Hello,

We build cabinets for battery and solar systems and need a single-pole miniature circuit breaker for DIN rail. It protects and switches one DC line. The breakers we use now are made for alternating current, and we don't trust them on DC faults. We would take 300,000 a year.

Rating: 80 A at up to 250 V DC, breaking 6 kA, to IEC 60947-2. It must hold 84 A and trip within two hours at 104 A. On a short circuit it must not trip at 512 A and must trip at once at 768 A. They stand packed in rows, so each may give off 10 W at most at 80 A.

Fit: the rail is 35 x 7.5 mm with lips 1 mm thick, and neighbours stand at 18 mm pitch. The front passes through a 46 mm cover window, and the back of that cover is 45 mm in front of the rail's face. The door leaves 85 mm from the rail's face, wherever the handle stands. Between the cable ducts there is 105 mm, also while a breaker is being taken off. One breaker must come off with a screwdriver while its neighbours stay.

Each end takes a 25 mm2 flexible cable or the pin of a comb busbar, 4 to 5 mm wide and 1.5 mm thick. Our fitters tighten to 3.5 N m and follow plus and minus marks. The cabinets are dry and indoors; fingers must be kept out to IP20.

In use: 20,000 operations by hand. It must trip even if somebody holds the handle on, and show the true state of the contacts. We must be able to seal it off with 1 mm wire.

I take it that you have what switchgear makers usually have: a toolroom, machining, casting, plastics, presswork, wire and heat treatment, plating, joining and assembly lines, with suppliers for electronics, ceramics, magnets and standard parts.

Regards,
Purchasing, cabinet division

# The design

**What decides the design**

Direct current has no zero crossing, so the breaker has to raise an arc voltage above 250 V by itself. All of it must fit one module. I make the body 17.8 mm wide, and side walls of 1.5 mm leave 14.8 mm inside. The other cases are 80 A for years, 6 kA for some milliseconds, and 20,000 strokes.

**Putting out 250 V DC**

A plain gap loses: a free arc drops only 1 to 2 V per millimetre, so 250 V would take over 100 mm. Steel plates that cut the arc into short pieces give about 25 V each. Twelve plates between two runners make 13 gaps, and 13 x 25 = 325 V. Nine plates would give 250 V and no margin. The plates are 0.8 mm thick at 1.8 mm pitch.

The arc must reach them at any current. A blowout coil is weak at small currents, so I use an 8 x 12 mm NdFeB magnet between two steel pole sheets. The price is polarity: reversed current drives the arc the wrong way. A second stack for the other direction is 17 mm long, and the ducts leave only 11 mm beyond my 94 mm. So the model breaks one direction only, and whether that is enough stays open until the buyer has answered.

Steatite walls line the arc's way. Staggered teeth behind the stack keep the part arcs from rejoining, and the gas leaves at the rail side, away from the cable.

**The current path**

Line plate, coil, fixed contact, contact arm, braid, bimetal and load plate lie in series. The bars are 8 x 1.5 mm copper, 12 mm2, at 6.7 A/mm2. The arm narrows to about 8 mm2 just above its tip, at 10 A/mm2. Such densities rely on short paths and on the cables as heat sinks. The contact tips are silver tin oxide.

The arm moves and the bimetal must bend freely, so a bare 10 mm2 braid joins them, with 21.5 mm free. Two braids of 5 mm2 would rub on each other.

**A switch that can't be held on**

A handle fixed to the contact arm would be simple, but a hand could then hold a fault closed. So the handle pushes a wire link, the link pushes a latch, and the latch rests on a trip lever's catch. Only while it rests there does the handle turn the carrier with the contact arm. When the catch goes, the contacts open whatever the hand does.

One main spring opens the contacts and also presses them. Its rate is 9.4 N/mm; closed, it is compressed by 3.2 mm, which gives 30 N. It acts 6.2 mm from the arm's pivot and the contact 28.0 mm, so the contact force is 30 x 6.2 / 28.0 = 6.6 N. The open gap is 5.4 mm.

Handle and link stop 25 degrees past dead centre. The link carries about 25 N, so 25 x 4.9 x sin 25° = 52 N mm drives the handle on to its stop, against an estimated 30 N mm of friction and handle spring. The flag behind the window is part of the carrier.

**Two releases, one trip lever**

An electronic release would need a supply and a sensor. A bimetal and a solenoid need neither.

The bimetal carries the current itself. At 90 K of rise it bends 15e-6 x 90 x 36.9² / 0.8 = 2.3 mm at the lever. Clearance, lever travel and the strip's own give use up to 2.25 mm. That is tight, so a set screw in the load plate shifts the tip by 0.6 mm each way.

The solenoid has three turns and a 2.8 mm stroke. With 19 mm2 of armature face, 512 A pulls with 1.26e-6 x 1536² x 19e-6 / (2 x 0.0028²) = 3.6 N, below the spring's 4.0 N. At 768 A it is 8.1 N, above the 6.4 N that spring and latch need together. The striker first turns the trip lever and then knocks the contact arm open.

**Terminals and rail**

A screw that bears on the strands would cut a flexible cable. Here the M6 screw bears on the plate and draws a steel cage up under the cable. At 3.5 N m the clamping force is about 3.5 / (0.2 x 0.006) = 2.9 kN. The cage opens to 9.9 mm and closes to 1.3 mm, so it grips cable and comb pin alike.

On the rail, a fixed hook takes one lip and a sprung acetal clip the other. The clip meets the lip 0.6 mm before its stop, so its spring still pushes with 3.66 x 2.6 = 9.5 N and takes up the play. A slot in its tail takes the screwdriver.

**Case and insulation**

Base and cover are PA6 V0, joined by six brass tubular rivets. The rivets run inside plastic spigots, because they reach the outside and live parts stand near. Laps in the seam lengthen the surface path from runner, yoke, main spring and terminal tongues. A dry cabinet needs no gaskets; ribs keep arc gas from the mechanism.

**Making 300,000 a year**

- Case, handle, levers, clip, bobbin and striker are injection moulded. Case, handle and clip get draft, handle and clip are cored, and the seam splits the case's openings. Cover and flag are then pad printed.
- Bars, arm, runner, bimetal, yoke, cage, splitter plates and pole sheets come from press dies. Bent copper keeps an inner radius of at least 0.8 of its thickness.
- Armature, pole, pivot pin and terminal screws are cold headed; coil, link and springs are wound or bent, and the main spring is shot peened.
- The fibre cheeks that hold the plates are die cut. Contact tips and arc walls are pressed and fired.
- Magnet, 2 x 14 dowel pin as main shaft, M2 x 4 set screw, rivets and braid are bought.

**Order of assembly**

1. Braze fixed contact, coil and line plate; add yoke, bobbin, armature with its spring, pole, striker, cage and terminal screw.
2. Press the splitter plates into their cheeks.
3. Braze the moving tip and weld the braid to the arm, before any plastic is near. Add carrier, pivot pin and latch.
4. Braze load plate, bimetal and runner. Weld on the braid's other end, and only then add set screw, cage and terminal screw, which would block the electrodes.
5. Fill the base from the seam: shaft, first pole sheet and arc wall, release, stack, then mechanism and thermal group together, so that nothing hangs by the braid.
6. Add main spring, trip lever, handle, link and clip with their small springs, then magnet and the second arc wall and pole sheet. Close the cover, rivet, calibrate and test.

**Check against the brief**

- 250 V, 6 kA and IEC 60947-2: to be tested; 325 V of arc voltage is an estimate.
- Hold 84 A, trip at 104 A: to be tested; the bimetal has hardly any spare travel, and its rise at both currents has to be worked out, as the 90 K is only assumed for a current between them.
- Hold 512 A, trip at 768 A: to be tested. By calculation it does both, but at 512 A the spring wins by only 0.4 N, so a force tolerance well inside that must be agreed for it.
- 10 W: to be tested; I estimate 7 W.
- 18 mm pitch: met, 17.8 mm. 46 mm window: met, 45 mm. Cover 45 mm from the rail: met, the shoulders are at 44.5 mm.
- 85 mm to the door: met, 72.7 mm with the handle upright. 105 mm between ducts: met, 94.1 mm with the clip pulled and about 100 mm while the breaker tilts 10 degrees off the rail.
- Rail and removal: met with cables; the recess is 35.5 mm and the clip travels 2.6 mm, while 17.75 - 15.4 = 2.35 mm free the lip. How one breaker leaves a comb busbar that its neighbours keep isn't shown; its way off the pin is still to be drawn.
- Cable, comb pin and 3.5 N m: cable and pin are met by size, as 8 mm of strands and a 5 x 1.5 mm pin fit a cage 9.1 mm wide that closes from 9.9 to 1.3 mm; the torque and the clamping are to be tested. Plus and minus belong on the cover's shoulders beside the terminal screws, plus at the coil's end, but aren't in the model yet.
- IP20: not met; the cable throat is 10 mm wide and stops a 12 mm test finger, but its tapered tip enters, and the live cage stands only 2.7 mm behind the end face. Even an 8 mm throat, which the stripped 25 mm2 cable needs, would let the tip in by over 3 mm, and the cage has a wall right behind it. So an insulating shield, held in the notches at each end of the case, must close the mouth around cable or pin. Still to be worked out are how it closes around both a 25 mm2 cable and a 5 x 1.5 mm pin, how it snaps in, and how thick it may be: while the breaker tilts off the rail, the ducts leave 105 - 100 = 5 mm for both shields together.
- 20,000 operations: to be tested. The main spring's fatigue margin is about 1.1 by estimate, and its neighbours leave no room for a larger one. As it has to open every fault, it is wound from valve-spring wire VDSiCr and shot peened, and must be tested so.
- Trips with the handle held: met; with the handle still on, the latch falls 71.8 - 11 = 60.8 degrees, which lets the carrier turn back all its 25.7.
- True state: met. If the contacts weld, the carrier can return only 7.7 of its 25.7 degrees, and a flag that changed colour too late would show a state in between. The window covers about 10 degrees of the flag, 5 to each side of its middle, and the carrier turns 25.7 - 7.7 = 18 with the contacts apart. So the print changes from "off" to "on" 8 degrees from the window's middle, as the carrier lies open. There only "off" shows, with 8 - 5 = 3 degrees to spare; from 8 + 5 = 13 degrees only "on" shows, 5 before the contacts touch.
- Sealing wire: met, 1.4 mm hole.
- 300,000 a year: the processes suit it, but the output isn't shown; cycle times and the number of tools are to be planned. Not costed.

Three weak spots remain. The breaker works in one current direction, so it doesn't suit a battery line that also charges through it, nor the line of a charger or of one of several parallel solar strings, where a fault can draw current backwards. Reversed current drives the arc away from the plates and can start a fire, so a warning against such lines must be printed on the cover's front, right of the window, where it stays in sight when the cabinet is closed up; the model lacks this print. The buyer must be asked whether any of the lines can carry current backwards. If so, the arc chamber must be redesigned for both directions. The terminal shields aren't in the model yet, which can't be released without them. The braid carries 8 A/mm2, far above the usual rating of an insulated wire of that size, and bends tightly; temperature rise and endurance tests must settle both.

design.py (build123d, millimetres) builds the pieces and their assembly, and ends with product, the parts list, where each made piece names the folder of its shop programs. Its other words: bodies: what moves as one, the first standing still; joins: how the copies of a body hold; joints: a tree, each at 0 in the pose drawn; after: joints that move first; holds_by: the pair that keeps a setting, or hand, or load; stops: copies that meet at the end of a range; loops: pins that close a linkage; couples: gears, screws, belts and cables; followers: pushed along until they touch; springs: their two ends; order: each copy with the way it comes from, and how far; show: about six seconds of the product at work; stands: false if it is held, hung or bolted down; mounted: what a wall, door or bench holds; set: formed after fitting; pushed: stays until it is moved on; limbs: a latch, tab or flap that bends as part of its piece; yearly: how many are made in a year; spec: the ratings, loads, sizes and flows of such a product; tools: tool points with their payload; harnesses: wires and cables with their ends, holds and runs, cut to length. Part 1 of 2:

FILE: design.py
"""Single-pole DC miniature circuit breaker, 80 A, 250 V, for the 35 mm hat rail. 

Flat pieces are drawn as seen from the cover: x along the body, y up from the foot, z from the seam toward the cover."""
from functools import cache
from math import atan2, copysign, cos, degrees, radians, sin, tan

from build123d import *


SUB, UP = Mode.SUBTRACT, (Align.CENTER, Align.CENTER, Align.MIN)
DRAFT = 0.6
PLAY = 0.1

# Case
HALF = 8.9  # one module of 17.8, DIN 43880
FLOOR = 7.4  # inside of the side walls
RIB = 1.3
NOSE = 22.5  # 45 mm nose, DIN 43880
SHOULDER, FRONT, CROWN_R = 50, 67.1, 190
END, FOOT_END = 43, 43.7
RAIL, RAIL_FACE, LIP_SLOT = 17.75, 5.5, 1.2  # recess for the hat rail 35 x 7.5, IEC 60715
HOOK = 15.4  # tip of the fixed hook, and of the clip
HOOK_BEVEL = 0.45  # the clip pushes the rail's lip up it, against the floor of the recess
END_FACE = [(43.3, 13.6), (END, 14.6), (END, 35.5), (43.2, 36.4), (42.7, 37.3), (42.6, 48.9), (40.7, SHOULDER)]
FOOT = [(-FOOT_END, 8), (-FOOT_END, 2.3, 1.5), (-31.5, 0), (-18.7, 0), (-RAIL, 0.9), (-RAIL, RAIL_FACE), (10.7, RAIL_FACE, 0.6),
        (11.3, 8.4), (15.3, 8.1, 1), (15.3, RAIL_FACE), (RAIL, RAIL_FACE), (RAIL, RAIL_FACE - LIP_SLOT + HOOK_BEVEL),
        (RAIL - HOOK_BEVEL, RAIL_FACE - LIP_SLOT), (HOOK, RAIL_FACE - LIP_SLOT, 1.1), (HOOK + 0.3, 1.6, 1.1), (31.5, 0.6, 20),
        (FOOT_END, 2.7, 1.2), (FOOT_END, 8)]
PANEL = [(-38, 34), (-38, 15.6), (-21.2, 15.6, 1), (-15.2, 10.5, 1), (15.2, 10.5, 1), (21.2, 15.6, 1), (38, 15.6), (38, 34),
         (8.1, 34, 1), (7.6, 29.2, 3.6), (-0.1, 28.9, 3.8), (-0.2, 35, 2), (12, 42.2, 1), (12, 58, 1.5), (-10, 58, 1), (-24.3, 34, 1)]
PANEL_DEPTH = 0.3
GRIP_GROOVES = [(38.6, 12.8), (38.1, 11), (37.6, 9.2), (-38.2, 11.3)]  # inner ends
SHOULDER_GROOVES, GROOVE_W, GROOVE_DEPTH = (25.7, 28.4), 1.7, 1.3
LAND_DEPTH = 0.2  # the rib between two grooves lies just under the shoulder, so that one core forms all three
NOTCH_X, NOTCH_Y, NOTCH_Z = 40.8, (43.4, 47.8), 4.2  # for a terminal shield
RIVETS = [(-18.4, 62.7), (-26.75, 46.1), (26.75, 46.1), (3.9, 33.1), (-25.8, 9.5), (34.1, 12.9)]
RIVET_D, RIVET_HEAD, COUNTERBORE = 2.5, 3.4, 4.8
BOSS_D, SPIGOT_D, SPIGOT_H = 5.8, 4, 4.5  # the spigots give 6 of creepage to the rivets
COLLAR_H = 1.2  # at each boss's foot, behind the counterbore
SOCKET_D, GUIDE, GUIDE_W = SPIGOT_D + 0.3, RIVETS[4], SPIGOT_D + 0.08  # the main shaft and the farthest spigot locate the cover
TIE_WALL = [(-21.2, 53.75), (-10, 53.75)]  # between yoke and tie hole
LAPS = [[(9, 6.9), (-23.2, 6.9)], [(-23.8, 48.6), (-21.2, 48.6), *TIE_WALL],  # the base laps the seam at runner, yoke and
        [(23.8, 48.6), (21.2, 48.6), (21.2, 57.6)]]  # main spring, for 5 of creepage to the outside
END_LAP = (41.8, 41.3)  # far corner of the lap in front of each cage, which carries the tongue's tip
LAP_T, LAP_H = 0.8, 4
TIE_HOLES, TIE_D, TIE_BOSS_D = [(-16.3, 56.7), (31.4, 6.2)], 4, 5.6  # join poles side by side
PATCH, PATCH_SIZE, PATCH_T, PATCH_DEPTH = (17.45, 49.45), (8.4, 14.9), 0.25, 0.6
WINDOW, WINDOW_SIZE = (8.85, 0.8), 3.9  # x and z of the flag's window
HOOD_FOOT, HOOD_LINE = 57.8, 61.9  # the cover carries the whole front right of the handle
ROOF = [(20.8, 64.4, 1), (12, 65.3), (0.3, 65.6), (-1, 65.1), (-2.1, 65.1)]
ROOM = [(-24, 7.3), (9.4, 7.3), (10.1, 9.8), (28.3, 9.8), (28.3, 43.5), (26, 46), (24.5, 48.2), (20.8, 48.2), *ROOF,
        (-4, 66.3), (-5, 64.9), (-17, 64.9), (-20.8, 60), (-20.8, 48.2), (-24.5, 48.2), (-26, 46), (-28.3, 43.5), (-28.3, 15.5),
        (-29, 14.8), (-36, 14.8), (-37.2, 13.4), (-41, 13.4), (-41, 9.4), (-24, 9.4)]
VENT = [(-39.8, 9.4), (-39.8, 13.2), (-41.3, 13.2), (-43.1, 11.4), (-45, 11.4), (-45, 6.2), (-43, 6.2)]  # blows away from the cable
VENT_Z, GATE = 6.2, (-FOOT_END, 5.3)
FOOT_ROOM = [(19.2, 3), (31.5, 2.1), (42.1, 3.9), (41.7, 13.4), (35, 13.4), (31.5, 11.5), (29.6, 11.5), (29.6, 8.4),
             (16.7, 8.4), (16.7, 6.9), (19.2, 6.9)]
RIBS = {  # by the height at which they end
    0: [[(-28.9, 26.6), (-26, 26.6), (-21.4, 33.7), (1.5, 33.7)], [RIVETS[0], TIE_HOLES[0]],  # gas walls
        [(20.7, 29.5), (20.7, 34.7), (19.95, 38.6)]],  # stops the opening arm and shields the bimetal
    1.4: [[(5, 35), (5, 38.6), (19.95, 38.6)],  # the contact arm passes through it
          [(26.2, 23.8), (26.2, 25.6)], [(26.2, 24.7), (28.9, 24.7)], [(22.4, 12.2), (22.4, 9.6)], [(22.4, 10.2), (28.9, 10.2)]],  # load plate
    1.9: [[(-37.8, 5.1), (-37.8, 8.6)], [(-34.2, 5.1), (-34.2, 8.6)], [(-0.8, 43.3), (-0.8, 45.7)]],  # clip spring, pole
    3: [[(-21.3, 40.4), (-21.3, 38.7), (-19.9, 38.7)], [(-2.1, 40.4), (-2.1, 38.7), (-3.5, 38.7)], [(-7.5, 53.75), (-5, 53.75)],
        [(-20.75, 6.9), (-20.75, 8)]],  # yoke, runner
    6: [[(-20.75, 7.85), (-2.25, 7.85)], [(-2.25, 7), (-2.25, 33.5)], *[[(x, 32.15), (x, 33.5)] for x in (-16, -7)]],  # arc chute
    7.2: [[(1, 12), (1, 26)], [(14, 13), (14, 34)]],  # pole sheets
}

# Handle
HUB, HUB_R, HUB_HALF = (-8.5, 62), 6.4, 4.4
CHEEK_R, JOURNAL_D, JOURNAL_END, SOCKET_R = 7.5, 5, 8.5, 1.5
THROW = 45  # to each side of upright
NECK, GRIP_AT, GRIP_OVAL, GRIP_HALF, GRIP_HOLE = 3.4, 12.2, (2.85, 3.8), 8.6, 2.2
SEAL_AT, SEAL_D = 5.9, 1.4  # a sealing wire locks the handle off
CRANK, CRANK_ANGLE = 4.9, 62.5  # the link ends 25 degrees past dead centre, which holds the handle on
PEG_D, PEG_ANGLE = 1.4, 240  # takes the handle spring
TORSION_WIRE, TORSION_R, TORSION_PITCH, TORSION_TURNS, TORSION_Z = 0.45, 3.1, 0.5, 4.05, -4.85
TORSION_LEGS, TORSION_FREE = (3.9, 7.5), -45

# Mechanism, all
SHAFT, PIN_D, SHAFT_Z = (9, 51), 2, (-7.7, 6.3)
THROW_R = 10  # from the main shaft to the pivot pin
CARRIER_HUB_R = 2.5
PIVOT_D, PIVOT_L, PIVOT_TAIL, PIVOT_STUB, PIVOT_HEAD, PIVOT_SET = 2.4, 2.2, 4.8, 2.8, (3.4, 0.7), (2.8, 0.5)
OPEN, CLOSED = 18, 25.7  # the carrier's turn until the contacts touch, and in all; play takes about 3 degrees of it
LATCH_ANGLE, LATCH_R, LATCH_EYE, EYE_R, LATCH_NOSE = 220, 2.2, 3.6, 1.7, 6.8
RESET, LATCH_FALL = 11, 71.8  # switched off, the nose is lifted this far over the catch; from there, its turn as it trips
LATCH_STOP_R, SKIN = 1.3, 0.8  # blind holes with this skin keep the link 4 from live metal
LEVER_Z, LEVER_T, ARM_T = 2.4, 2.2, 2
LINK_D, LINK_Z, LINK_END = 1.5, 6.3, 2.4
CATCH_ANGLE, TRIP_SPRING_AT, TRIP_SPRING_X = LATCH_ANGLE - 180, 6.2, (-6.2, -1.9)
PADDLE, PADDLE_R, ELBOW, ELBOW_R, FEELER = (-1, -6.5), 1.1, (6.2, 0.7), 1.2, (6.5, 8.2)
FLAG_R, FLAG_SPAN = (13.2, 14.1), (75, 126)  # the flag keeps the window over 5 from the arm
ARM_EYE_R, ARM_YIELD, HEEL = 2.9, 1.6, (-1.05, -5.6)  # the striker hits the heel once the latch is free
REST = 49.6  # the open carrier lies on a buttress of this height
BUTTRESS = [(1.6, 42), (1.6, REST - RIB / 2), (4.6, REST - RIB / 2), (4.6, 42)]
CONTACT = (9.5, 32.6)
SEAT, SEAT_ANGLE, SPRING_FOOT = (2.6, 3.4), -15, (20.6, 54.2)  # of the main spring on the arm, and in the case
SPRINGS = {  # wire, outside, active coils, free length
    "Main spring": (0.75, 4.5, 6.4, 11), "Trip spring": (0.2, 3, 4, 6.5), "Armature spring": (0.35, 2.8, 12, 13.5), "Clip spring": (0.5, 3.4, 7, 10)}

# Terminals
TERMINAL, SCREW_HOLE, SCREW_D = 35, 6.8, 6  # for 25 mm2 cable or a comb busbar's pin, IEC 60947-1
CAGE_T, CAGE_L, CAGE_FOOT, CAGE_H, CAGE_TRAVEL = 1.5, 10.6, 15.9, 19.1, 8.6
ROOF_T = 2 * CAGE_T + 0.05  # the thread runs through both flaps
FLAPS = CAGE_H - ROOF_T + CAGE_T / 2, CAGE_H - CAGE_T / 2
CAGE_PATH = [(3.7, FLAPS[0]), (-5.3, FLAPS[0], 1.55), (-5.3, 0.75, 3.55), (5.3, 0.75, 3.55), (5.3, FLAPS[1], 1.55), (-4.6, FLAPS[1])]
SERRATIONS, SERRATION_PITCH, SERRATION = 5, 1.8, (3.4, 0.8)
SCREW_L, HEAD_D, HEAD_H = 15.8, 8.6, 3
RECESS, RECESS_CONE, SLOT = (5, 1.1, 2.4), (3.6, 2.5), (1.2, 1.2)  # for a PZ2 bit, ISO 4757, or a 6.5 blade; straight wings
MOUTH_TOP, POCKET_X, POCKET_Z = 27.3, (TERMINAL - CAGE_L / 2 - 0.25, TERMINAL + CAGE_L / 2 + 0.15), 6.2

# Current path: middle lines of the strips, all
BAR_T, BAR_W, BAR_R = 1.5, 8, 2.25
AXIS, WIRE_EDGE = 44.5, 0.5  # the coil's axis, and the corner radius of its wire
COIL_WIRE, COIL_R, COIL_PITCH, COIL_TURNS, COIL_TAIL, COIL_X = (3.1, 3.5), 5.35, 3.7, 3, 4, -11.7  # enamelled, drawn bare
PAD, PAD_END = AXIS - COIL_R - (COIL_WIRE[1] + BAR_T) / 2, (COIL_PITCH * COIL_TURNS - COIL_WIRE[0]) / 2  # the coil's tails lie flat on it
TONGUE = MOUTH_TOP + BAR_T / 2
TONGUE_TIP = [(40.65, TONGUE + 1.5), (38.5, TONGUE, BAR_R)]  # turned up: it leads the cable in and lies on a ledge above the mouth
LINE_PLATE = [*[(-x, *rest) for x, *rest in TONGUE_TIP], (-26.8, TONGUE, BAR_R), (-21.2, PAD, BAR_R), (COIL_X - PAD_END, PAD)]
FIXED_CONTACT = [(COIL_X + PAD_END, PAD), (7.55, PAD, BAR_R), (7.55, 26.7, BAR_R), (-2.5, 32.35, BAR_R), (-20, 32.35)]  # ends as upper runner
TIP, MOVING_TIP = (5, 4, 1.2), (3.6, 1, 0.7)  # the moving one: length, thickness at its crown and at its ends

# Braid from the contact arm to the bimetal: bare round copper braid of 0.05 strands, all
AMPS, BRAID_MM2, BRAID_D = 80, 10, 4.5
BRAID_FREE, BRAID_Z = 21.5, -3.5  # the welding jig sets its free length within 0.2; it bends in one plane, between arm and base
WELD_W, WELD_L = 5, 3  # each end is pressed solid to this size, with a bell mouth, and resistance welded flat
ARM_WELD, ARM_LAND = (0.75, -7), (-0.8, -9.8)  # behind the heel, where the arm moves little; the corner of its land
BIMETAL_WELD = 30.5  # on the bimetal's back, where the electrodes pass over runner and load plate
BRAID_WAY, BRAID_WAY_W = ((21, 43.3), (23.5, 40.5)), 7.6  # its way between flats on the base's rivet boss and gas wall

# Overload release, all. The bimetal stands on the hem of the load plate, which the calibration screw spreads.
HEM, HEM_R, HEM_TOP, HEM_FREE = (25.6, 12.8), 1.95, 22.3, 1  # formed a degree closer than it sits: 0.6 each way at the bimetal's tip
LOAD_PLATE = [*TONGUE_TIP, (HEM[0] + HEM_R, TONGUE, BAR_R), (HEM[0] + HEM_R, HEM[1])]
GRIP_FIT = 0.02  # the load plate's seats taper with the draft and wedge it
BIMETAL_T, BIMETAL_LEAN, BIMETAL_FOOT, BIMETAL_KNEE, BIMETAL_TOP = 0.8, 12.5, 13.5, 37, 60  # copper-cored laminate, 0.17 ohm mm2/m
BIMETAL_BEND = 3.7  # degrees at 90 K of rise, between 84 and 104 A; it bends 15e-6 a kelvin
BIMETAL_X, BIMETAL_Z = HEM[0] - HEM_R - (BAR_T + BIMETAL_T) / 2, (BRAID_Z - WELD_W / 2, 7)
BIMETAL = [(BIMETAL_X, BIMETAL_FOOT), (BIMETAL_X, BIMETAL_KNEE, 2.5),
           (BIMETAL_X - (BIMETAL_TOP - BIMETAL_KNEE) * tan(radians(BIMETAL_LEAN)), BIMETAL_TOP)]
BIMETAL_LAND = BIMETAL_WELD + WELD_L / 2 - 0.2  # ends under the braid's solid end, so that no loose strand lies on the cut edge
FINGER = [(BIMETAL_LAND, BIMETAL_Z[0] - 1), (BIMETAL_LAND, -0.3, 2), (42.5, -0.3, 3), (57, 5.6, 3),
          (BIMETAL_TOP + 2, 5.6)]  # y and z of the edge that passes braid, spring and latch
ADJUSTER, ADJUSTER_D, ADJUSTER_L, ADJUSTER_COLLAR = 21, 2, 4, 0.8  # set under the cage, while this is raised on a test blade
KEY_HOLE = 2.4
RUNNER_T, RUNNER_R = 1, 2
RUNNER_X = BIMETAL_X - (BIMETAL_T + RUNNER_T) / 2
RUNNER = [(-20, 7.95), (4.2, 7.95, RUNNER_R), (15.3, 27.3, RUNNER_R), (20.7, 28.7, RUNNER_R), (RUNNER_X, 19.5, RUNNER_R), (RUNNER_X, BIMETAL_FOOT)]

# Short-circuit release, which holds 512 A and trips at about 650, all
YOKE_T, YOKE_W, YOKE_R = 1.5, 12, 2
YOKE = [(-19.9, 39.3), (-19.9, 52.45, YOKE_R), (-3.5, 52.45, YOKE_R), (-3.5, 39.3)]
BOBBIN_D, BORE, BOBBIN_L, BOBBIN_END = 7.1, 5.4, 19.2, 1  # its wall parts armature and yoke, so the armature can't stick
YOKE_HOLES = (BOBBIN_D + PLAY, BORE + 0.2)
ARMATURE_D, ARMATURE_L, ARMATURE_HOLE, STROKE = BORE - 0.2, 9.4, 1.74, 2.8
POLE_D, POLE_FLANGE, POLE_BORES, POLE_POCKET = BORE + 0.05, (7, 1.2), (3, 2), 6
STRIKER_D, STRIKER_HEAD, STRIKER_IN, STRIKER_GAP = 1.8, (4.4, 1.2), 4, 0.55
STRIKER_CHAMFER, GATE_WELL = 0.2, 0.6  # the striker seats on its chamfer, over a well that takes the stub of its gate

# Arc chamber, all
CHUTE_X, CHUTE_L, CHUTE_HALF = -11.5, 17, 6.1
SPLITTERS, SPLITTER_T, SPLITTER_PITCH, SPLITTER_FIRST = 12, 0.8, 1.8, 10.1
TAB_W, TAB_L, TAB_PITCH, CHEEK_T, CHEEK_Y = 3, 1.2, 9, 0.8, (8.6, 31.4)
MAGNET, MAGNET_D, MAGNET_L = (15.8, 15.7), 8, 12  # behind the runner, north toward the base; plus is the coil's terminal
POLE_SHEET = [(-1.4, 9, 1), (8.6, 9, 1), (9.4, 10.2, 1), (20.6, 10.2, 2), (20.6, 27.3, 1), (18.2, 29.7, 1), (18.2, 35.8, 1), (8.8, 35.8, 1),
              (8.8, 28.2, 2), (-1.4, 28.2, 1)]  # spreads the field from the contacts to the splitter plates
ARC_WALL = [(-2.8, 7.6, 0.5), (9.1, 7.6, 0.5), (9.8, 10.1, 0.5), (21.2, 10.1, 1), (21.2, 28.4, 0.5), (19.7, 28.8, 0.5), (19.7, 34.6), (19.1, 37.6, 0.5),
            (7, 37.6, 0.5), (7, 30, 1), (-2.8, 30, 0.5)]
POLE_SHEET_T, ARC_WALL_Z, ARC_WALL_T = 1.2, 4.1, 1.8
POSTS, POST_D = [(9.2, 12.6), (17.3, 25.9)], 2.4  # rise from the base through both arc walls and pole sheets

# Rail clip
CLIP_FOOT, CLIP_W, CLIP_TRAVEL = 0.5, 10, 2.6
CLIP_LAND, CLIP_WEDGE = 0.9, (1.7, 0.6)  # the wedge meets the rail's lip 0.6 before the clip's stop
CLIP_L = 32.4
WING_W, WING_Y, WING_X = 13.4, (1.8, 3.3), (-31, -18)
CLIP_POCKET, CLIP_FINGER = (-39.6, -29.6), 2


def turned(point, angle, about=(0, 0)):
    return Vector(about) + Vector(point).rotate(Axis.Z, angle)


def polar(radius, angle, about=(0, 0)):
    return turned((radius, 0), angle, about)


def on_bimetal(y):
    return Vector(BIMETAL_X - max(y - BIMETAL_KNEE, 0) * tan(radians(BIMETAL_LEAN)), y)


def bearing(a, b):
    return degrees(atan2((b - a).Y, (b - a).X))


def mirrored(points):
    return [(-x, *rest) for x, *rest in reversed(points)]


PIVOT = polar(THROW_R, 90, SHAFT)
LINK_ENDS = polar(CRANK, CRANK_ANGLE, HUB), polar(LATCH_EYE, LATCH_ANGLE - RESET, PIVOT)
LINK_L = (LINK_ENDS[1] - LINK_ENDS[0]).length
ARM_SEAT = turned(SEAT, OPEN, SHAFT)
SPRING_ANGLE = bearing(ARM_SEAT, Vector(SPRING_FOOT))
SPRING_HEAD = polar(SPRINGS["Main spring"][1] / 2 * tan(radians(OPEN + SEAT_ANGLE - SPRING_ANGLE)), SPRING_ANGLE, ARM_SEAT)
BOBBIN_X = YOKE[2][0] - YOKE_T / 2 - BOBBIN_L
GAP_X = BOBBIN_X + BOBBIN_END + ARMATURE_L
POLE_L = YOKE[2][0] + YOKE_T / 2 - GAP_X - STROKE
STRIKER_L = SHAFT[0] + PADDLE[0] - PADDLE_R - STRIKER_GAP - GAP_X + STRIKER_IN
PIVOT_SPARE = PIVOT_SET[1] * (PIVOT_SET[0] / PIN_D) ** 2
PEG_OUT = TORSION_R + (TORSION_WIRE + PEG_D) / 2
FITTED = {"Main spring": (Vector(SPRING_FOOT) - SPRING_HEAD).length, "Trip spring": TRIP_SPRING_X[1] - TRIP_SPRING_X[0],
          "Armature spring": STROKE + POLE_POCKET, "Clip spring": CLIP_POCKET[1] - CLIP_POCKET[0] - CLIP_FINGER}


def rounded(points):
    """A face through the points; a third number rounds that corner."""
    face = Face(Wire.make_polygon([p[:2] for p in points]))
    for x, y, radius in (p for p in points if len(p) == 3):
        face = face.fillet_2d(radius, [face.vertices().sort_by_distance((x, y))[0]])
    return face if face.normal_at().Z > 0 else -face


def box(x0, y0, x1, y1):
    return rounded([(x0, y0), (x1, y0), (x1, y1), (x0, y1)])


def level(z):
    return Plane.XY.offset(z)


def drafted(amount, mode=Mode.ADD, angle=DRAFT):
    """Extrudes the pending sketch, narrowing by the mould's draft."""
    solids = []
    for prism in extrude(amount=amount, mode=Mode.PRIVATE).solids():
        root = prism.faces().sort_by(Axis.Z)[0 if amount > 0 else -1]
        walls = [face for face in prism.faces() if abs(face.normal_at().Z) < 0.01]
        solids.append(prism.draft(walls, Plane(root.center(), z_dir=(0, 0, amount)), angle))
    add(solids, mode=mode)


def band(path, thickness, past=0):
    """The edge view of a bent strip, from its middle line (x, y, and the radius of each bend)."""
    points = [Vector(p[:2]) for p in path]
    ways = [(b - a).normalized() for a, b in zip(points, points[1:])]
    points[0], points[-1] = points[0] - ways[0] * past, points[-1] + ways[-1] * past
    sides = []
    for half in (thickness / 2, -thickness / 2):
        sides.append([])
        for point, (_, _, *radius), a, b in zip(points, path, ways[:1] + ways, ways + ways[-1:]):
            corner = point + Vector(0, 0, half / (1 + a.dot(b))).cross(a + b)
            sides[-1].append((corner.X, corner.Y, *[r - copysign(1, a.cross(b).Z) * half for r in radius]))
    return rounded(sides[0] + sides[1][::-1])


def bar(a, b, width, mode=Mode.ADD):
    SlotCenterPoint((Vector(a) + Vector(b)) / 2, b, width, mode=mode)


def rod(path, diameter):
    with BuildSketch(Plane(path @ 0, z_dir=path % 0), mode=Mode.PRIVATE) as section:
        Circle(diameter / 2)
    sweep(section.sketch, path, is_frenet=True)


def lathe(points):
    """Revolves a half section (radius, z) about z."""
    revolve(Plane.XZ * rounded(points), Axis.Z)


# ---------------------------------------------------------------- case

@cache
def outline():
    valley = HUB[1] - NECK / 2 / sin(radians(THROW))  # the handle's neck rests on the two flanks
    with BuildSketch(mode=Mode.PRIVATE) as side:
        with Locations((0, FRONT - CROWN_R)):
            Circle(CROWN_R)
        add(box(-NOSE, SHOULDER - 1, NOSE, FRONT + 1), mode=Mode.INTERSECT)
        fillet(side.vertices().group_by(Axis.Y)[-1], 2.2)
        Polygon((HUB[0], valley), *[polar(20, 90 + a, (HUB[0], valley)) for a in (-THROW, THROW)], mode=SUB)
        with Locations(HUB):
            Circle(CHEEK_R)
        add(rounded(FOOT + END_FACE + mirrored(END_FACE)))
        for x, y in GRIP_GROOVES:
            add(box(x / abs(x) * 42.8, y - 0.5, x / abs(x) * 45, y + 0.5), mode=SUB)
    return side.sketch


@cache
def shell():
    """The solid half, with all that is seen on its side face."""
    with BuildPart() as half:
        with BuildSketch():
            add(outline())
        drafted(HALF)
        with BuildSketch(level(HALF)):
            add(rounded(PANEL))
        extrude(amount=-PANEL_DEPTH, mode=SUB)
        rebate = [(38, 15.6), (42, 14.7), (44, 14.7), (44, 35.5), (42, 35.5), (38, 34)]
        for points, depth in ((rebate, 1.05), (rebate[:2] + rebate[4:], 1.4)):
            with BuildSketch(level(HALF)):
                add([rounded(points), rounded(mirrored(points))])
            extrude(amount=-depth, mode=SUB)
        with BuildSketch(level(HALF)):
            for x, y in GRIP_GROOVES:
                bar((x, y), (x / abs(x) * 45, y), 1)
        extrude(amount=-0.6, mode=SUB)
        notch = rounded([(NOTCH_Y[0], HALF + 1), (NOTCH_Y[0] + 0.1, NOTCH_Z, 1.5), (NOTCH_Y[1] - 0.1, NOTCH_Z, 1), (NOTCH_Y[1], HALF + 1)])
        for x in (NOTCH_X, -NOTCH_X - 4):
            extrude(Plane.YZ.offset(x) * notch, 4, dir=(1, 0, 0), mode=SUB)
        with BuildSketch(level(HALF)), Locations(*RIVETS):
            Circle(COUNTERBORE / 2)
        drafted(FLOOR - HALF, SUB, 10)
        with BuildSketch(level(HALF)), Locations(*TIE_HOLES):
            Circle(TIE_D / 2)
        drafted(-HALF, SUB, 2)
        with Locations(Pos(*HUB, HALF)):
            CounterSinkHole(JOURNAL_D / 2 + PLAY, JOURNAL_D / 2 + 0.4, HALF - FLOOR, 60)
            with Locations((0, SEAL_AT)):
                Hole(SEAL_D / 2, HALF - HUB_HALF)
    return half.part


def terminal_seats():
    return band(LINE_PLATE, BAR_T + 2 * PLAY, PLAY), band(LOAD_PLATE, BAR_T + 2 * GRIP_FIT, PLAY)


@cache
def rim_openings():
    """What the seam splits: cable mouths, screw holes, slots, shoulder grooves, and the openings for handle, clip, vent and foot."""
    throat = [(CAGE_FOOT + 0.1, 0), (CAGE_FOOT + 0.2, 5, 3.2), (24.6, 5), (26.3, 4.8), (26.4, 0)]
    flare = [(14.7, 0), (14.8, 6.7, 3.2), (24.6, 6.7), (26.3, 4.9), (26.4, 0)]
    with BuildPart() as openings:
        for way in (1, -1):
            across = lambda x, points: Plane.YZ.offset(way * x) * rounded(points)
            extrude(across(40, throat[:2] + [(MOUTH_TOP - 0.1, 4.8), (MOUTH_TOP, 0)]), 4, dir=(way, 0, 0))
            loft([across(END - 0.8, throat), across(END + 0.05, flare), across(END + 1, flare)], ruled=True)
            with Locations((way * TERMINAL, SHOULDER - 0.5, 0)):
                Cylinder(SCREW_HOLE / 2, 3.2, rotation=(90, 0, 0))
            with Locations((way * (END + 0.5), 32.7, 0)):
                Box(2, 0.6, 2.1)
        with BuildSketch():
            side = [(GROOVE_W / 2 - 0.3, SHOULDER - GROOVE_DEPTH), (GROOVE_W / 2 + 0.3, SHOULDER + 0.3), (GROOVE_W / 2 + 0.3, SHOULDER + 1)]
            with Locations(*[(way * x, 0) for x in SHOULDER_GROOVES for way in (1, -1)]):
                add(rounded(side + mirrored(side)))
            for way in (1, -1):
                add(box(way * SHOULDER_GROOVES[0], SHOULDER - LAND_DEPTH, way * SHOULDER_GROOVES[1], SHOULDER + 1))
        drafted(FLOOR)
        for face, depth in ((box(HUB[0] - HUB_R, HUB[1] + 1, HUB[0] + HUB_R, 72), HUB_HALF + 0.2),
                            (box(-45, -1, -RAIL + 1, RAIL_FACE - LIP_SLOT + 0.15), CLIP_W / 2 + 0.15),
                            (box(WING_X[0] - CLIP_TRAVEL - 0.07, WING_Y[0] - 0.15, -RAIL + 1, WING_Y[1] + 0.15), WING_W / 2 + 0.15),
                            (box(-HOOK - CLIP_LAND - CLIP_WEDGE[0] - CLIP_TRAVEL - 0.7, 4, -RAIL + 1, RAIL_FACE - 0.4), CLIP_W / 2),
                            (rounded(VENT), VENT_Z)):
            with BuildSketch():
                add(face)
            drafted(depth)
        extrude(Plane.YZ.offset(37.5) * rounded([(-1, 0), (-1, 3.5), (7.2, 3.2, 1.5), (7.3, 0)]), 7, dir=(1, 0, 0))
    return openings.part


@cache
def case_half():
    """What base and cover have in common. Rooms."""
    near, far = POCKET_X
    pocket = [(near, CAGE_FOOT), (far, CAGE_FOOT), (far, 41.5), (41.5, 42.5), (41.5, 48), (near + 0.9, 48), (near + 0.9, 44.9), (near, 43.9)]
    with BuildPart() as half:
        add(shell())
        with BuildSketch():
            add([rounded(ROOM), rounded(FOOT_ROOM), box(CLIP_POCKET[0], 4, CLIP_POCKET[1], 8.1)])
            with Locations(HUB):
                Circle(HUB_R - 0.1)
        drafted(FLOOR, SUB)
        with BuildSketch(level(FLOOR)):
            with Locations(*RIVETS):
                Circle(BOSS_D / 2)
            with Locations(*TIE_HOLES):
                Circle(TIE_BOSS_D / 2)
        drafted(-FLOOR)
        with BuildSketch(level(HALF)), Locations(*TIE_HOLES):
            Circle(TIE_D / 2)
        drafted(-HALF, SUB, 2)
        with BuildSketch(level(FLOOR)), Locations(*RIVETS):
            Circle(3.3)
        extrude(amount=-COLLAR_H)
        for top, ribs in RIBS.items():
            with BuildSketch(level(FLOOR)):
                for points in ribs:
                    for a, b in zip(points, points[1:]):
                        bar(a, b, RIB)
                with Locations(*RIVETS, *TIE_HOLES):
                    Circle(TIE_BOSS_D / 2 - 0.5, mode=SUB)
            drafted(top - FLOOR)

        # terminals
        with BuildSketch():
            add([rounded(pocket), rounded(mirrored(pocket))])
        drafted(POCKET_Z, SUB)
        with BuildSketch(level(POCKET_Z)), Locations(*[(x, MOUTH_TOP + BAR_T + SCREW_L + HEAD_H + PLAY) for x in (-TERMINAL, TERMINAL)]):
            Rectangle(RIB, 1.5, align=(Align.CENTER, Align.MIN))  # keeps the screw's head down
        extrude(amount=SCREW_HOLE / 2 + 0.1 - POCKET_Z)

        # seats of the strips
        with BuildSketch():
            add([*terminal_seats(), band(FIXED_CONTACT, BAR_T + 2 * PLAY, PLAY), band(RUNNER, RUNNER_T + 2 * PLAY, PLAY)])
            with Locations(HEM):
                Circle(HEM_R + BAR_T / 2 + GRIP_FIT)
        drafted(BAR_W / 2 + PLAY, SUB)
        with BuildSketch():
            add(band(YOKE, YOKE_T + 2 * PLAY, PLAY))
        drafted(YOKE_W / 2 + PLAY, SUB)

        add(rim_openings(), mode=SUB)
        with BuildSketch(), Locations(HUB):
            Circle(HUB_R + 0.25)
        drafted(HUB_HALF + 0.2, SUB)
        with Locations((28.9, ADJUSTER, 0)):
            Cylinder(KEY_HOLE / 2, 2, rotation=(0, 90, 0), mode=SUB)
    return half.part


def hood():
    """The front wall above the nose's foot, which the cover carries across the base."""
    return rounded([(NOSE + 1, HOOD_FOOT), (NOSE + 1, FRONT + 1), (ROOF[-1][0], FRONT + 1), *ROOF[::-1], (ROOF[0][0], HOOD_FOOT)])


def hood_room():
    """Where the base gives way to the cover's front."""
    with BuildPart() as room:
        with BuildSketch():
            add(hood())
            offset(amount=0.05, kind=Kind.INTERSECTION)
        extrude(amount=HALF)
        with BuildSketch():
            add(box(ROOF[-1][0] - 0.1, 63, 21.5, FRONT + 1))
            add(box(20, HOOD_FOOT - 0.1, NOSE + 1, FRONT + 1))
        drafted(FLOOR)
        with BuildSketch():
            add(rounded([(NOSE - 0.8, SHOULDER), (NOSE, SHOULDER), (NOSE + 1, SHOULDER + 1), (NOSE + 1, HOOD_FOOT + 1), (NOSE - 0.8, HOOD_FOOT + 1)]))
        drafted(5.05)
    return room.part


def shaft_boss(top, floor, bore):
    with Locations(Pos(*SHAFT, top)):
        Cylinder(2.3, FLOOR - top, align=UP)
        Cylinder(bore / 2, floor - top, align=UP, mode=SUB)


def laps(play=0):
    x0, y0, x1, y1 = POCKET_X[1] - play, MOUTH_TOP - play, END_LAP[0] + play, END_LAP[1] + play
    add([*[band(path, LAP_T + 2 * play, play) for path in LAPS], box(x0, y0, x1, y1), box(-x1, y0, -x0, y1)])


def baffle(first):
    """Teeth behind every second gap of the chute. Those of base and cover alternate, so the part arcs can't rejoin."""
    gaps = [SPLITTER_FIRST + (k - 0.5) * SPLITTER_PITCH for k in range(SPLITTERS + 1)]
    with Locations(*[(CHUTE_X - CHUTE_L / 2 - PLAY, y) for y in gaps[first::2]]):
        Rectangle(RIB, SPLITTER_PITCH, align=(Align.MAX, Align.CENTER))


def rivet_holes():
    with Locations(*[Pos(*at, -SPIGOT_H) for at in RIVETS]):
        Cone(RIVET_D / 2 + 0.14, RIVET_D / 2 + 0.04, FLOOR + SPIGOT_H, align=UP, mode=SUB)


def make_base():
    with BuildPart() as base:
        add(case_half())
        with BuildSketch():
            bar(*BRAID_WAY, BRAID_WAY_W)
        drafted(FLOOR - COLLAR_H, SUB)
        shaft_boss(LEVER_Z + LEVER_T + PLAY, -SHAFT_Z[0], PIN_D - 0.04)
        with BuildSketch(), Locations(*RIVETS):
            Circle(SPIGOT_D / 2)
        drafted(-SPIGOT_H)
        rivet_holes()
        with BuildSketch(level(FLOOR)):
            baffle(0)
            add(band(TIE_WALL, LAP_T + 2 * PLAY, PLAY))
        drafted(-FLOOR)
        with BuildSketch():
            laps()
            add(terminal_seats(), mode=SUB)
        drafted(-LAP_H)
        with BuildSketch(level(FLOOR)), Locations(*POSTS):
            Circle(POST_D / 2)
        drafted(0.3 - 2 * FLOOR)
        with BuildSketch(level(FLOOR)):
            add(band(BUTTRESS, RIB))
        drafted(LEVER_Z - FLOOR)
        with BuildSketch(level(FLOOR)), Locations(Pos(HUB) * Rot(Z=PEG_ANGLE + 360 * TORSION_TURNS)), Locations((PEG_OUT, TORSION_LEGS[1] - 1)):
            Circle(PEG_D / 2)  # takes the handle spring's long leg
        extrude(amount=-1.6)
        with BuildSketch(level(FLOOR)):  # cup of the main spring
            add(box(19, 50.8, 21.3, HOOD_FOOT - 0.2))
        drafted(-FLOOR - 2.2)
        with BuildSketch(level(2.3)), Locations(Pos(SPRING_FOOT) * Rot(Z=SPRING_ANGLE)):
            Rectangle(3, SPRINGS["Main spring"][1] + 0.2, align=(Align.MAX, Align.CENTER))
        extrude(amount=-4.6, taper=-DRAFT, mode=SUB)
        add(hood_room(), mode=SUB)
        mirror(about=Plane.XY, mode=Mode.REPLACE)
    return base.part


def patch_recess():
    with BuildPart() as recess:
        with BuildSketch(level(HALF)), Locations(PATCH):
            Rectangle(*PATCH_SIZE)
        extrude(amount=-PATCH_DEPTH)
    return recess.part


def window_opening(above=1):
    front = Plane((WINDOW[0], FRONT, WINDOW[1]), x_dir=(1, 0, 0), z_dir=(0, -1, 0))
    with BuildPart() as opening:
        with BuildSketch(front) as mouth:
            Rectangle(WINDOW_SIZE + 0.4, WINDOW_SIZE + 0.4)
        extrude(amount=0.9, taper=45)
        extrude(mouth.sketch, -above)
        extrude(opening.faces().sort_by(Axis.Y)[0], 1.2)
    return opening.part


def hood_line():
    with BuildPart() as line, Locations((NOSE, HOOD_LINE)):
        Box(0.3, 0.3, 2 * HALF)
    return line.part


def make_cover():
    with BuildPart() as cover:
        add(case_half())
        with BuildSketch():
            add(outline())
            add(hood(), mode=Mode.INTERSECT)
        drafted(-HALF)
        with BuildSketch():
            add(box(NOSE - 0.75, SHOULDER + 0.05, NOSE, HOOD_FOOT + 0.5))
        drafted(-5)
        shaft_boss(LEVER_Z + LEVER_T + 0.2, SHAFT_Z[1] + PLAY, PIN_D + 0.04)
        with Locations(Pos(*SHAFT, LEVER_Z + LEVER_T + 0.2)):  # finds the shaft
            Cone(PIN_D / 2 + 0.4, PIN_D / 2, 0.4, align=UP, mode=SUB)
        with BuildSketch(level(FLOOR)):
            baffle(1)
        drafted(PLAY - FLOOR)
        with BuildSketch():
            with Locations(*[at for at in RIVETS if at != GUIDE]):
                Circle(SOCKET_D / 2)
            with Locations(GUIDE):  # a slot that points at the main shaft
                SlotOverall(SOCKET_D, GUIDE_W, rotation=bearing(Vector(GUIDE), Vector(SHAFT)))
        extrude(amount=SPIGOT_H + 0.2, mode=SUB)
        rivet_holes()
        with BuildSketch(level(FLOOR)):  # lip over the main spring
            add(box(19.9, SPRING_FOOT[1] - 0.3, 21.3, SPRING_FOOT[1] + 1))
        drafted(2.3 - FLOOR)
        with BuildSketch():
            laps(PLAY)
        drafted(LAP_H + PLAY, SUB)
        add([patch_recess(), window_opening(), hood_line()], mode=SUB)
    return cover.part


def make_patch():
    with BuildPart() as patch:
        with BuildSketch():
            RectangleRounded(PATCH_SIZE[0] - 0.2, PATCH_SIZE[1] - 0.2, 0.5)
        extrude(amount=PATCH_T)
    return patch.part


def make_rivet():
    r, lip, wall = RIVET_D / 2, RIVET_HEAD / 2, 0.25
    end = [(r, FLOOR), (lip, FLOOR), (lip, FLOOR + 0.35, 0.2), (r - wall, FLOOR + 0.35, 0.3)]
    with BuildPart() as rivet:
        lathe(end + [(x, -z, *rest) for x, z, *rest in reversed(end)])
    return rivet.part


# ---------------------------------------------------------------- handle and mechanism

def torsion_peg(angle, along):
    return Vector(PEG_OUT, along).rotate(Axis.Z, angle)


def make_handle():
    crank = polar(CRANK, CRANK_ANGLE - THROW)
    peg = torsion_peg(PEG_ANGLE - THROW, 0.9 - TORSION_LEGS[0])
    with BuildPart() as handle:
        with BuildSketch():
            Circle(HUB_R)
            add(box(-NECK / 2, 0, NECK / 2, GRIP_AT - 2))
            add(Rot(Z=-THROW) * box(-SEAL_D / 2, SEAL_AT - SEAL_D / 2, SEAL_D / 2, HUB_R + 1), mode=SUB)
        drafted(HUB_HALF)
        with BuildSketch(level(HUB_HALF)):  # cored to an even wall
            Circle(HUB_R - 1.2)
            Circle(JOURNAL_D / 2, mode=SUB)
            with Locations(Rot(Z=30)):
                Rectangle(HUB_R, 5.8, align=(Align.MIN, Align.CENTER), mode=SUB)
            with Locations(Rot(Z=bearing(Vector(), peg))):
                Rectangle(HUB_R, 1.8, align=(Align.MIN, Align.CENTER), mode=SUB)
        drafted(1 - HUB_HALF, SUB)
        with BuildSketch(level(HUB_HALF)):
            Circle(JOURNAL_D / 2)
        drafted(JOURNAL_END - HUB_HALF)
        ovals = [(GRIP_OVAL[0] * cos(a), GRIP_AT + GRIP_OVAL[1] * sin(a)) for a in map(radians, (-50, 0, 50, 90, 130, 180, 230))]
        with BuildSketch():  # grip
            with BuildLine():
                for k in (0, 2, 4):
                    ThreePointArc(*ovals[k:k + 3])
                Polyline(ovals[-1], (-NECK / 2, 8.9), (-NECK / 2, CHEEK_R - 1), (NECK / 2, CHEEK_R - 1), (NECK / 2, 8.9), ovals[0])
            make_face()
            Circle(CHEEK_R + 0.2, mode=SUB)
        drafted(GRIP_HALF)
        ribs = [((GRIP_OVAL[0] - 0.1) * sin(a), GRIP_AT + (GRIP_OVAL[1] - 0.1) * cos(a)) for a in map(radians, range(-81, 82, 18))]
        with BuildSketch(), Locations(*ribs):
            Circle(0.35)
        drafted(7)
        with Locations((0, GRIP_AT, GRIP_HALF)):  # takes the tie bar of a second pole
            Cone(GRIP_HOLE / 2 - 0.1, GRIP_HOLE / 2, GRIP_HALF, align=(Align.CENTER, Align.CENTER, Align.MAX), mode=SUB)
            CounterSinkHole(GRIP_HOLE / 2 - 0.1, 1.65, 1, 75)
            with Locations((0, 2.7), (0, -2.7)):
                Hole(0.75, 0.1)
        with BuildSketch(level(JOURNAL_END)):
            RegularPolygon(SOCKET_R, 3, rotation=10 - THROW)
        drafted(1 - JOURNAL_END, SUB)
        mirror(about=Plane.XY)
        with Locations(Pos(crank.X, crank.Y, HUB_HALF)):
            Hole(LINK_D / 2 + 0.05, HUB_HALF - 0.5)
        with BuildSketch(level(-HUB_HALF)), Locations(peg):
            Circle(PEG_D / 2)
        extrude(amount=-1.3)
    return handle.part


def make_handle_spring():
    coil = Edge.make_helix(TORSION_PITCH, TORSION_PITCH * TORSION_TURNS, TORSION_R)
    short = Edge.make_line(coil @ 0 - Vector(0, TORSION_LEGS[0]), coil @ 0)
    long = Edge.make_line(coil @ 1, polar(TORSION_LEGS[1], 90 + 360 * TORSION_TURNS, coil @ 1))
    with BuildPart() as spring:
        rod(Wire([short, coil, long]), TORSION_WIRE)
        mirror(about=Plane.XY, mode=Mode.REPLACE)
    return spring.part


def make_link():
    with BuildPart() as link:
        with BuildLine() as path:
            FilletPolyline((0, 0, LINK_END), (0, 0, LINK_Z), (LINK_L, 0, LINK_Z), (LINK_L, 0, LINK_END), radius=LINK_D)
        rod(path.wire(), LINK_D)
    return link.part


def spring_nib(x):
    with Locations(Rot(Z=CATCH_ANGLE) * Pos(x, TRIP_SPRING_AT, LEVER_Z + LEVER_T / 2)):
        Box(1.8, 1.4, 1.6)


def make_carrier():
    lug = Rot(Z=CATCH_ANGLE) * box(TRIP_SPRING_X[0] - 1.5, TRIP_SPRING_AT - 1.6, TRIP_SPRING_X[0], TRIP_SPRING_AT + 1.6)
    stop = turned((LATCH_EYE, -EYE_R - LATCH_STOP_R), LATCH_ANGLE - RESET, (0, THROW_R))
    with BuildSketch() as flag:  # printed green for "off" up to 98.6 degrees, and red for "on" beyond
        Circle(FLAG_R[1])
        Circle(FLAG_R[0], mode=SUB)
        Polygon((0, 0), *[polar(20, a) for a in FLAG_SPAN], mode=Mode.INTERSECT)
    with BuildPart() as carrier:
        with BuildSketch(level(-LEVER_Z)):
            Circle(FLAG_R[1])
            Polygon((0, 0), *[polar(20, a) for a in FLAG_SPAN], mode=Mode.INTERSECT)
            with Locations((0, 0), (0, THROW_R)):
                Circle(CARRIER_HUB_R)
            add([lug, rounded([(0, REST - SHAFT[1]), (0, 5), (-5.2, 8.6), (-10.4, 1.4), (-8.4, REST - SHAFT[1])])])
            with Locations(Rot(Z=CATCH_ANGLE) * Pos(TRIP_SPRING_X[0], TRIP_SPRING_AT)):  # lets the mould reach the spring's nib
                Rectangle(1.3, 2, align=(Align.MIN, Align.CENTER), mode=SUB)
        extrude(amount=-LEVER_T)
        with BuildSketch(level(-LEVER_Z)):
            add(flag.sketch)
            bar(stop, stop.normalized() * (FLAG_R[0] - 0.1), 1.6)
            with Locations(stop):  # stops the latch as it resets
                Circle(LATCH_STOP_R)
        drafted(2 * LEVER_Z + LEVER_T)
        with BuildSketch(level(-LEVER_Z)):
            add(lug)
        drafted(2 * LEVER_Z + LEVER_T + 0.4)
        spring_nib(TRIP_SPRING_X[0])
        for y, length in ((0, LEVER_Z), (THROW_R, PIVOT_TAIL)):
            with BuildSketch(level(-ARM_T / 2 - PLAY)), Locations((0, y)):
                Circle(2.1)
            extrude(amount=-length)
        Hole(PIN_D / 2 + 0.05)
        with Locations((0, THROW_R)):
            Hole(PIN_D / 2 + 0.02)
    return carrier.part


def make_pivot_pin(riveted=True):
    """Its shoulder bears on the carrier, so the arm stays free under the collar. The latch sits on the stub."""
    with BuildPart() as pin:
        Cylinder(PIVOT_HEAD[0] / 2, PIVOT_HEAD[1], align=UP)
        Cylinder(PIVOT_D / 2, PIVOT_HEAD[1] + PIVOT_STUB, align=UP)
        for diameter, length in ((PIVOT_D, PIVOT_L), (PIN_D, PIVOT_TAIL), PIVOT_SET if riveted else (PIN_D, PIVOT_SPARE)):
            with Locations(pin.faces().sort_by(Axis.Z)[0]):
                Cylinder(diameter / 2, length, align=UP)
    return pin.part


def make_latch():
    foot = PIVOT_L / 2 + PIVOT_HEAD[1] + PLAY
    with BuildPart() as latch:
        with BuildSketch(level(LEVER_Z)):
            Circle(LATCH_R)
            with Locations((LATCH_EYE, 0)):
                Circle(EYE_R)
            Polygon((0, -LATCH_R), (LATCH_EYE, -EYE_R), (LATCH_NOSE - 0.3, -1.2), (LATCH_NOSE, 0), (LATCH_EYE, 0), (LATCH_EYE, EYE_R), (0, LATCH_R))
        extrude(amount=LEVER_T)
        with Locations((0, 0, foot)):
            Cylinder(LATCH_R - 0.1, PIVOT_STUB + SKIN - PLAY, align=UP)
        with Locations((LATCH_EYE, 0, LINK_END - PLAY - SKIN)):
            Cylinder(EYE_R - 0.1, 1, align=UP)
        with Locations((0, 0, foot - 1)):
            Cylinder(PIVOT_D / 2 + 0.05, PIVOT_STUB + 1, align=UP, mode=SUB)
        with Locations((LATCH_EYE, 0, LINK_END - PLAY)):
            Cylinder(LINK_D / 2 + 0.05, LINK_Z, align=UP, mode=SUB)
    return latch.part

def make_trip_lever():
    """Drawn as it lies when switched off. The catch is square to the radius, so the latch's load doesn't turn it."""
    top = THROW_R * cos(radians(CATCH_ANGLE)) - 0.05
    paddle, elbow, feeler = (turned(p, CLOSED) for p in (PADDLE, ELBOW, FEELER))
    catch = [(1.2, 0), (1.2, 1.8), (0.3, 3.4), (0.3, top), (TRIP_SPRING_X[1], top, 0.3), (TRIP_SPRING_X[1], 0)]
    with BuildPart() as lever:
        with BuildSketch(level(LEVER_Z)):
            Circle(2.2)
            add(Rot(Z=CATCH_ANGLE) * rounded(catch))
            bar((0, 0), paddle, 2 * PADDLE_R)
            bar((0.5, -0.6), elbow, 2.2)
            bar((0, 0), turned((TRIP_SPRING_X[0] - 0.7, TRIP_SPRING_AT - 2.45), CATCH_ANGLE), 1.6)  # stops on the carrier's lug
            with Locations(elbow):
                Circle(ELBOW_R)
        extrude(amount=LEVER_T)
        spring_nib(TRIP_SPRING_X[1])
        with BuildSketch(level(LEVER_Z)):
            Circle(1.9)
        extrude(amount=ARM_T / 2 + PLAY - LEVER_Z)
        with BuildSketch(level(LEVER_Z)), Locations(paddle):  # the striker hits it
            Circle(PADDLE_R - 0.05)
        extrude(amount=ARM_T / 2 + 2 * PLAY - LEVER_Z)
        with BuildSketch(level(LEVER_Z + LEVER_T)), Locations(elbow):
            Circle(ELBOW_R)
        extrude(amount=FLOOR - 0.2 - LEVER_Z - LEVER_T)
        with BuildSketch(level(FLOOR - 0.2)):  # the bimetal pushes it
            bar(elbow, feeler, 1.8)
        extrude(amount=-1.6)
        Hole(PIN_D / 2 + 0.05)
    return lever.part


def make_contact_arm():
    """Drawn about the main shaft as the contacts touch. The slot lets it yield about the pivot pin."""
    pivot, face, height = polar(THROW_R, 90 - OPEN), CONTACT[0] + MOVING_TIP[1] - SHAFT[0], CONTACT[1] - SHAFT[1]
    seat = [tuple(turned(p, SEAT_ANGLE, SEAT))[:2] for p in ((0, -2.4), (0, -0.9), (1.3, -0.9), (1.3, 0.9), (0, 0.9), (0, 2.4))]
    with BuildPart() as arm:
        with BuildSketch():
            add(rounded([(face, height - 2.4, 1), (3.3, height - 4.3, 1), (4.5, height - 3.2, 1), (5.2, height - 0.6, 3), (6.4, -8.5, 3),
                         (2.9, -1.5, 2), *seat, (3.4, 9), (1, 10.4), (-4.7, 2, 2.5), (-4, -2.4, 2.5), (0.2, -3.5, 0.8), (*HEEL, 1.4),
                         (*ARM_LAND, 1), (face, -11, 3)]))
            with Locations(pivot):
                Circle(ARM_EYE_R)
                Circle(PIVOT_D / 2 + 0.05, mode=SUB)
            bar(*[polar(r, 176 - OPEN) for r in (PLAY, ARM_YIELD)], PIN_D + 2 * PLAY, SUB)
        extrude(amount=ARM_T / 2, both=True)
    return arm.part


def make_spring(name):
    wire, outside = SPRINGS[name][:2]
    with BuildPart() as spring:
        with BuildSketch():
            Circle(outside / 2)
            Circle(outside / 2 - wire, mode=SUB)
        extrude(amount=FITTED[name])
    return spring.part


# ---------------------------------------------------------------- current path

def strip(path, thickness, width):
    extrude(band(path, thickness), width / 2, both=True)


def make_line_plate():
    with BuildPart() as plate:
        strip(LINE_PLATE, BAR_T, BAR_W)
    return plate.part


def make_load_plate():
    with BuildPart() as plate:
        with BuildSketch():
            with Locations(HEM):
                Circle(HEM_R + BAR_T / 2)
                Circle(HEM_R - BAR_T / 2, mode=SUB)
                Rectangle(4 * HEM_R, 2 * HEM_R, align=(Align.CENTER, Align.MIN), mode=SUB)
            add([band(LOAD_PLATE, BAR_T), band([(HEM[0] - HEM_R, y) for y in (HEM[1], HEM_TOP)], BAR_T)])
        extrude(amount=BAR_W / 2, both=True)
        with Locations(Plane((HEM[0] + HEM_R + BAR_T / 2, ADJUSTER, 0), z_dir=(-1, 0, 0))):
            Cylinder((ADJUSTER_D + BAR_T) / 2, BAR_T + ADJUSTER_COLLAR, align=UP)
            Cylinder(ADJUSTER_D / 2, BAR_T + ADJUSTER_COLLAR, align=UP, mode=SUB)  # M2
    return plate.part


def make_fixed_contact():
    with BuildPart() as contact:
        strip(FIXED_CONTACT, BAR_T, BAR_W)
    return contact.part


def make_tip():
    with BuildPart() as tip:
        with BuildSketch():
            RectangleRounded(*TIP[:2], 0.6)
        extrude(amount=TIP[2])
    return tip.part


def make_moving_tip():
    length, crown, end = MOVING_TIP
    with BuildPart() as tip:
        with BuildSketch():
            with BuildLine():
                ThreePointArc((crown - end, length / 2), (0, 0), (crown - end, -length / 2))
                Polyline((crown - end, -length / 2), (crown, -length / 2), (crown, length / 2), (crown - end, length / 2))
            make_face()
        extrude(amount=ARM_T / 2, both=True)
    return tip.part


def make_runner():
    with BuildPart() as runner:
        strip(RUNNER, RUNNER_T, BAR_W)
    return runner.part


def make_bimetal():
    with BuildPart() as bimetal:
        with BuildSketch(level(BIMETAL_Z[0])):
            add(band(BIMETAL, BIMETAL_T))
        extrude(amount=BIMETAL_Z[1] - BIMETAL_Z[0])
        with BuildSketch(Plane.YZ):
            add(rounded([*FINGER, (FINGER[-1][0], FINGER[0][1])]))
        extrude(amount=30, mode=SUB)
    return bimetal.part


def make_cage():
    with BuildPart() as cage:
        strip(CAGE_PATH, CAGE_T, CAGE_L)
        with Locations(*[(0, CAGE_T, (k - SERRATIONS // 2) * SERRATION_PITCH) for k in range(SERRATIONS)]):
            Box(SERRATION[0], 0.4, SERRATION[1], mode=SUB)  # they end where the bends begin
        with Locations(Plane((0, CAGE_H, 0), z_dir=(0, 1, 0))):
            Hole(SCREW_D / 2, 2 * CAGE_T + 1)  # M6 through both flaps
    return cage.part


def make_terminal_screw():
    r, top = SCREW_D / 2, SCREW_L + HEAD_H
    with BuildPart() as screw:
        lathe([(0, 0), (r - 0.6, 0), (r, 0.6), (r, SCREW_L), (HEAD_D / 2, SCREW_L), (HEAD_D / 2, top, 0.8),
               (RECESS_CONE[0] / 2, top), (RECESS_CONE[1] / 2, top - RECESS[2]), (0, top - RECESS[2])])
        with BuildSketch(level(top)):
            Rectangle(*RECESS[:2])
            Rectangle(*RECESS[:2], rotation=90)
        extrude(amount=-RECESS[2], mode=SUB)
        with BuildSketch(level(top)):
            Rectangle(HEAD_D + 1, SLOT[0])
        extrude(amount=-SLOT[1], mode=SUB)
    return screw.part


# ---------------------------------------------------------------- short-circuit release

def make_coil():
    with BuildPart() as coil:
        with BuildSketch(Plane.XZ) as wire, Locations((COIL_R, 0)):
            RectangleRounded(*COIL_WIRE[::-1], WIRE_EDGE)
        sweep(path=Edge.make_helix(COIL_PITCH, COIL_PITCH * COIL_TURNS, COIL_R), is_frenet=True)
        for end, way in ((0, -1), (COIL_PITCH * COIL_TURNS, 1)):
            extrude(Pos(Z=end) * wire.sketch, COIL_TAIL, dir=(0, way, 0))
    return coil.part


def make_yoke():
    with BuildPart() as yoke:
        strip(YOKE, YOKE_T, YOKE_W)
        for (x, _), d in zip((YOKE[0], YOKE[3]), YOKE_HOLES):
            with Locations(Plane((x, AXIS, 0), z_dir=(1, 0, 0))):
                Hole(d / 2, YOKE_T)
    return yoke.part


def make_bobbin():
    with BuildPart() as bobbin:
        Cylinder(BOBBIN_D / 2, BOBBIN_L, align=UP, rotation=(0, 90, 0))
        with Locations(Plane.YZ.offset(BOBBIN_L)):
            Hole(BORE / 2, BOBBIN_L - BOBBIN_END)
            Hole(0.75)  # lets the air out
    return bobbin.part


def armature_bore():
    hole, well, seat = ARMATURE_HOLE / 2, STRIKER_D / 2 - STRIKER_CHAMFER, ARMATURE_L - STRIKER_IN
    return [(hole, ARMATURE_L), (hole, seat + hole - well), (well, seat), (well, seat - GATE_WELL), (0, seat - GATE_WELL)]


def make_armature():
    r = ARMATURE_D / 2
    with BuildPart() as armature:
        lathe([(0, 0), (r, 0, 0.3), (r, ARMATURE_L, 0.2), *armature_bore()])
    return armature.part


def make_striker():
    with BuildPart() as striker:
        Cylinder(STRIKER_D / 2, STRIKER_L, align=UP, rotation=(0, 90, 0))
        chamfer(striker.edges().sort_by(Axis.X)[0], STRIKER_CHAMFER)
        with Locations(Plane.YZ.offset(STRIKER_L - STRIKER_HEAD[1])):  # its rim turns the trip lever, its middle hits the arm
            Cylinder(STRIKER_HEAD[0] / 2, STRIKER_HEAD[1], align=UP)
    return striker.part
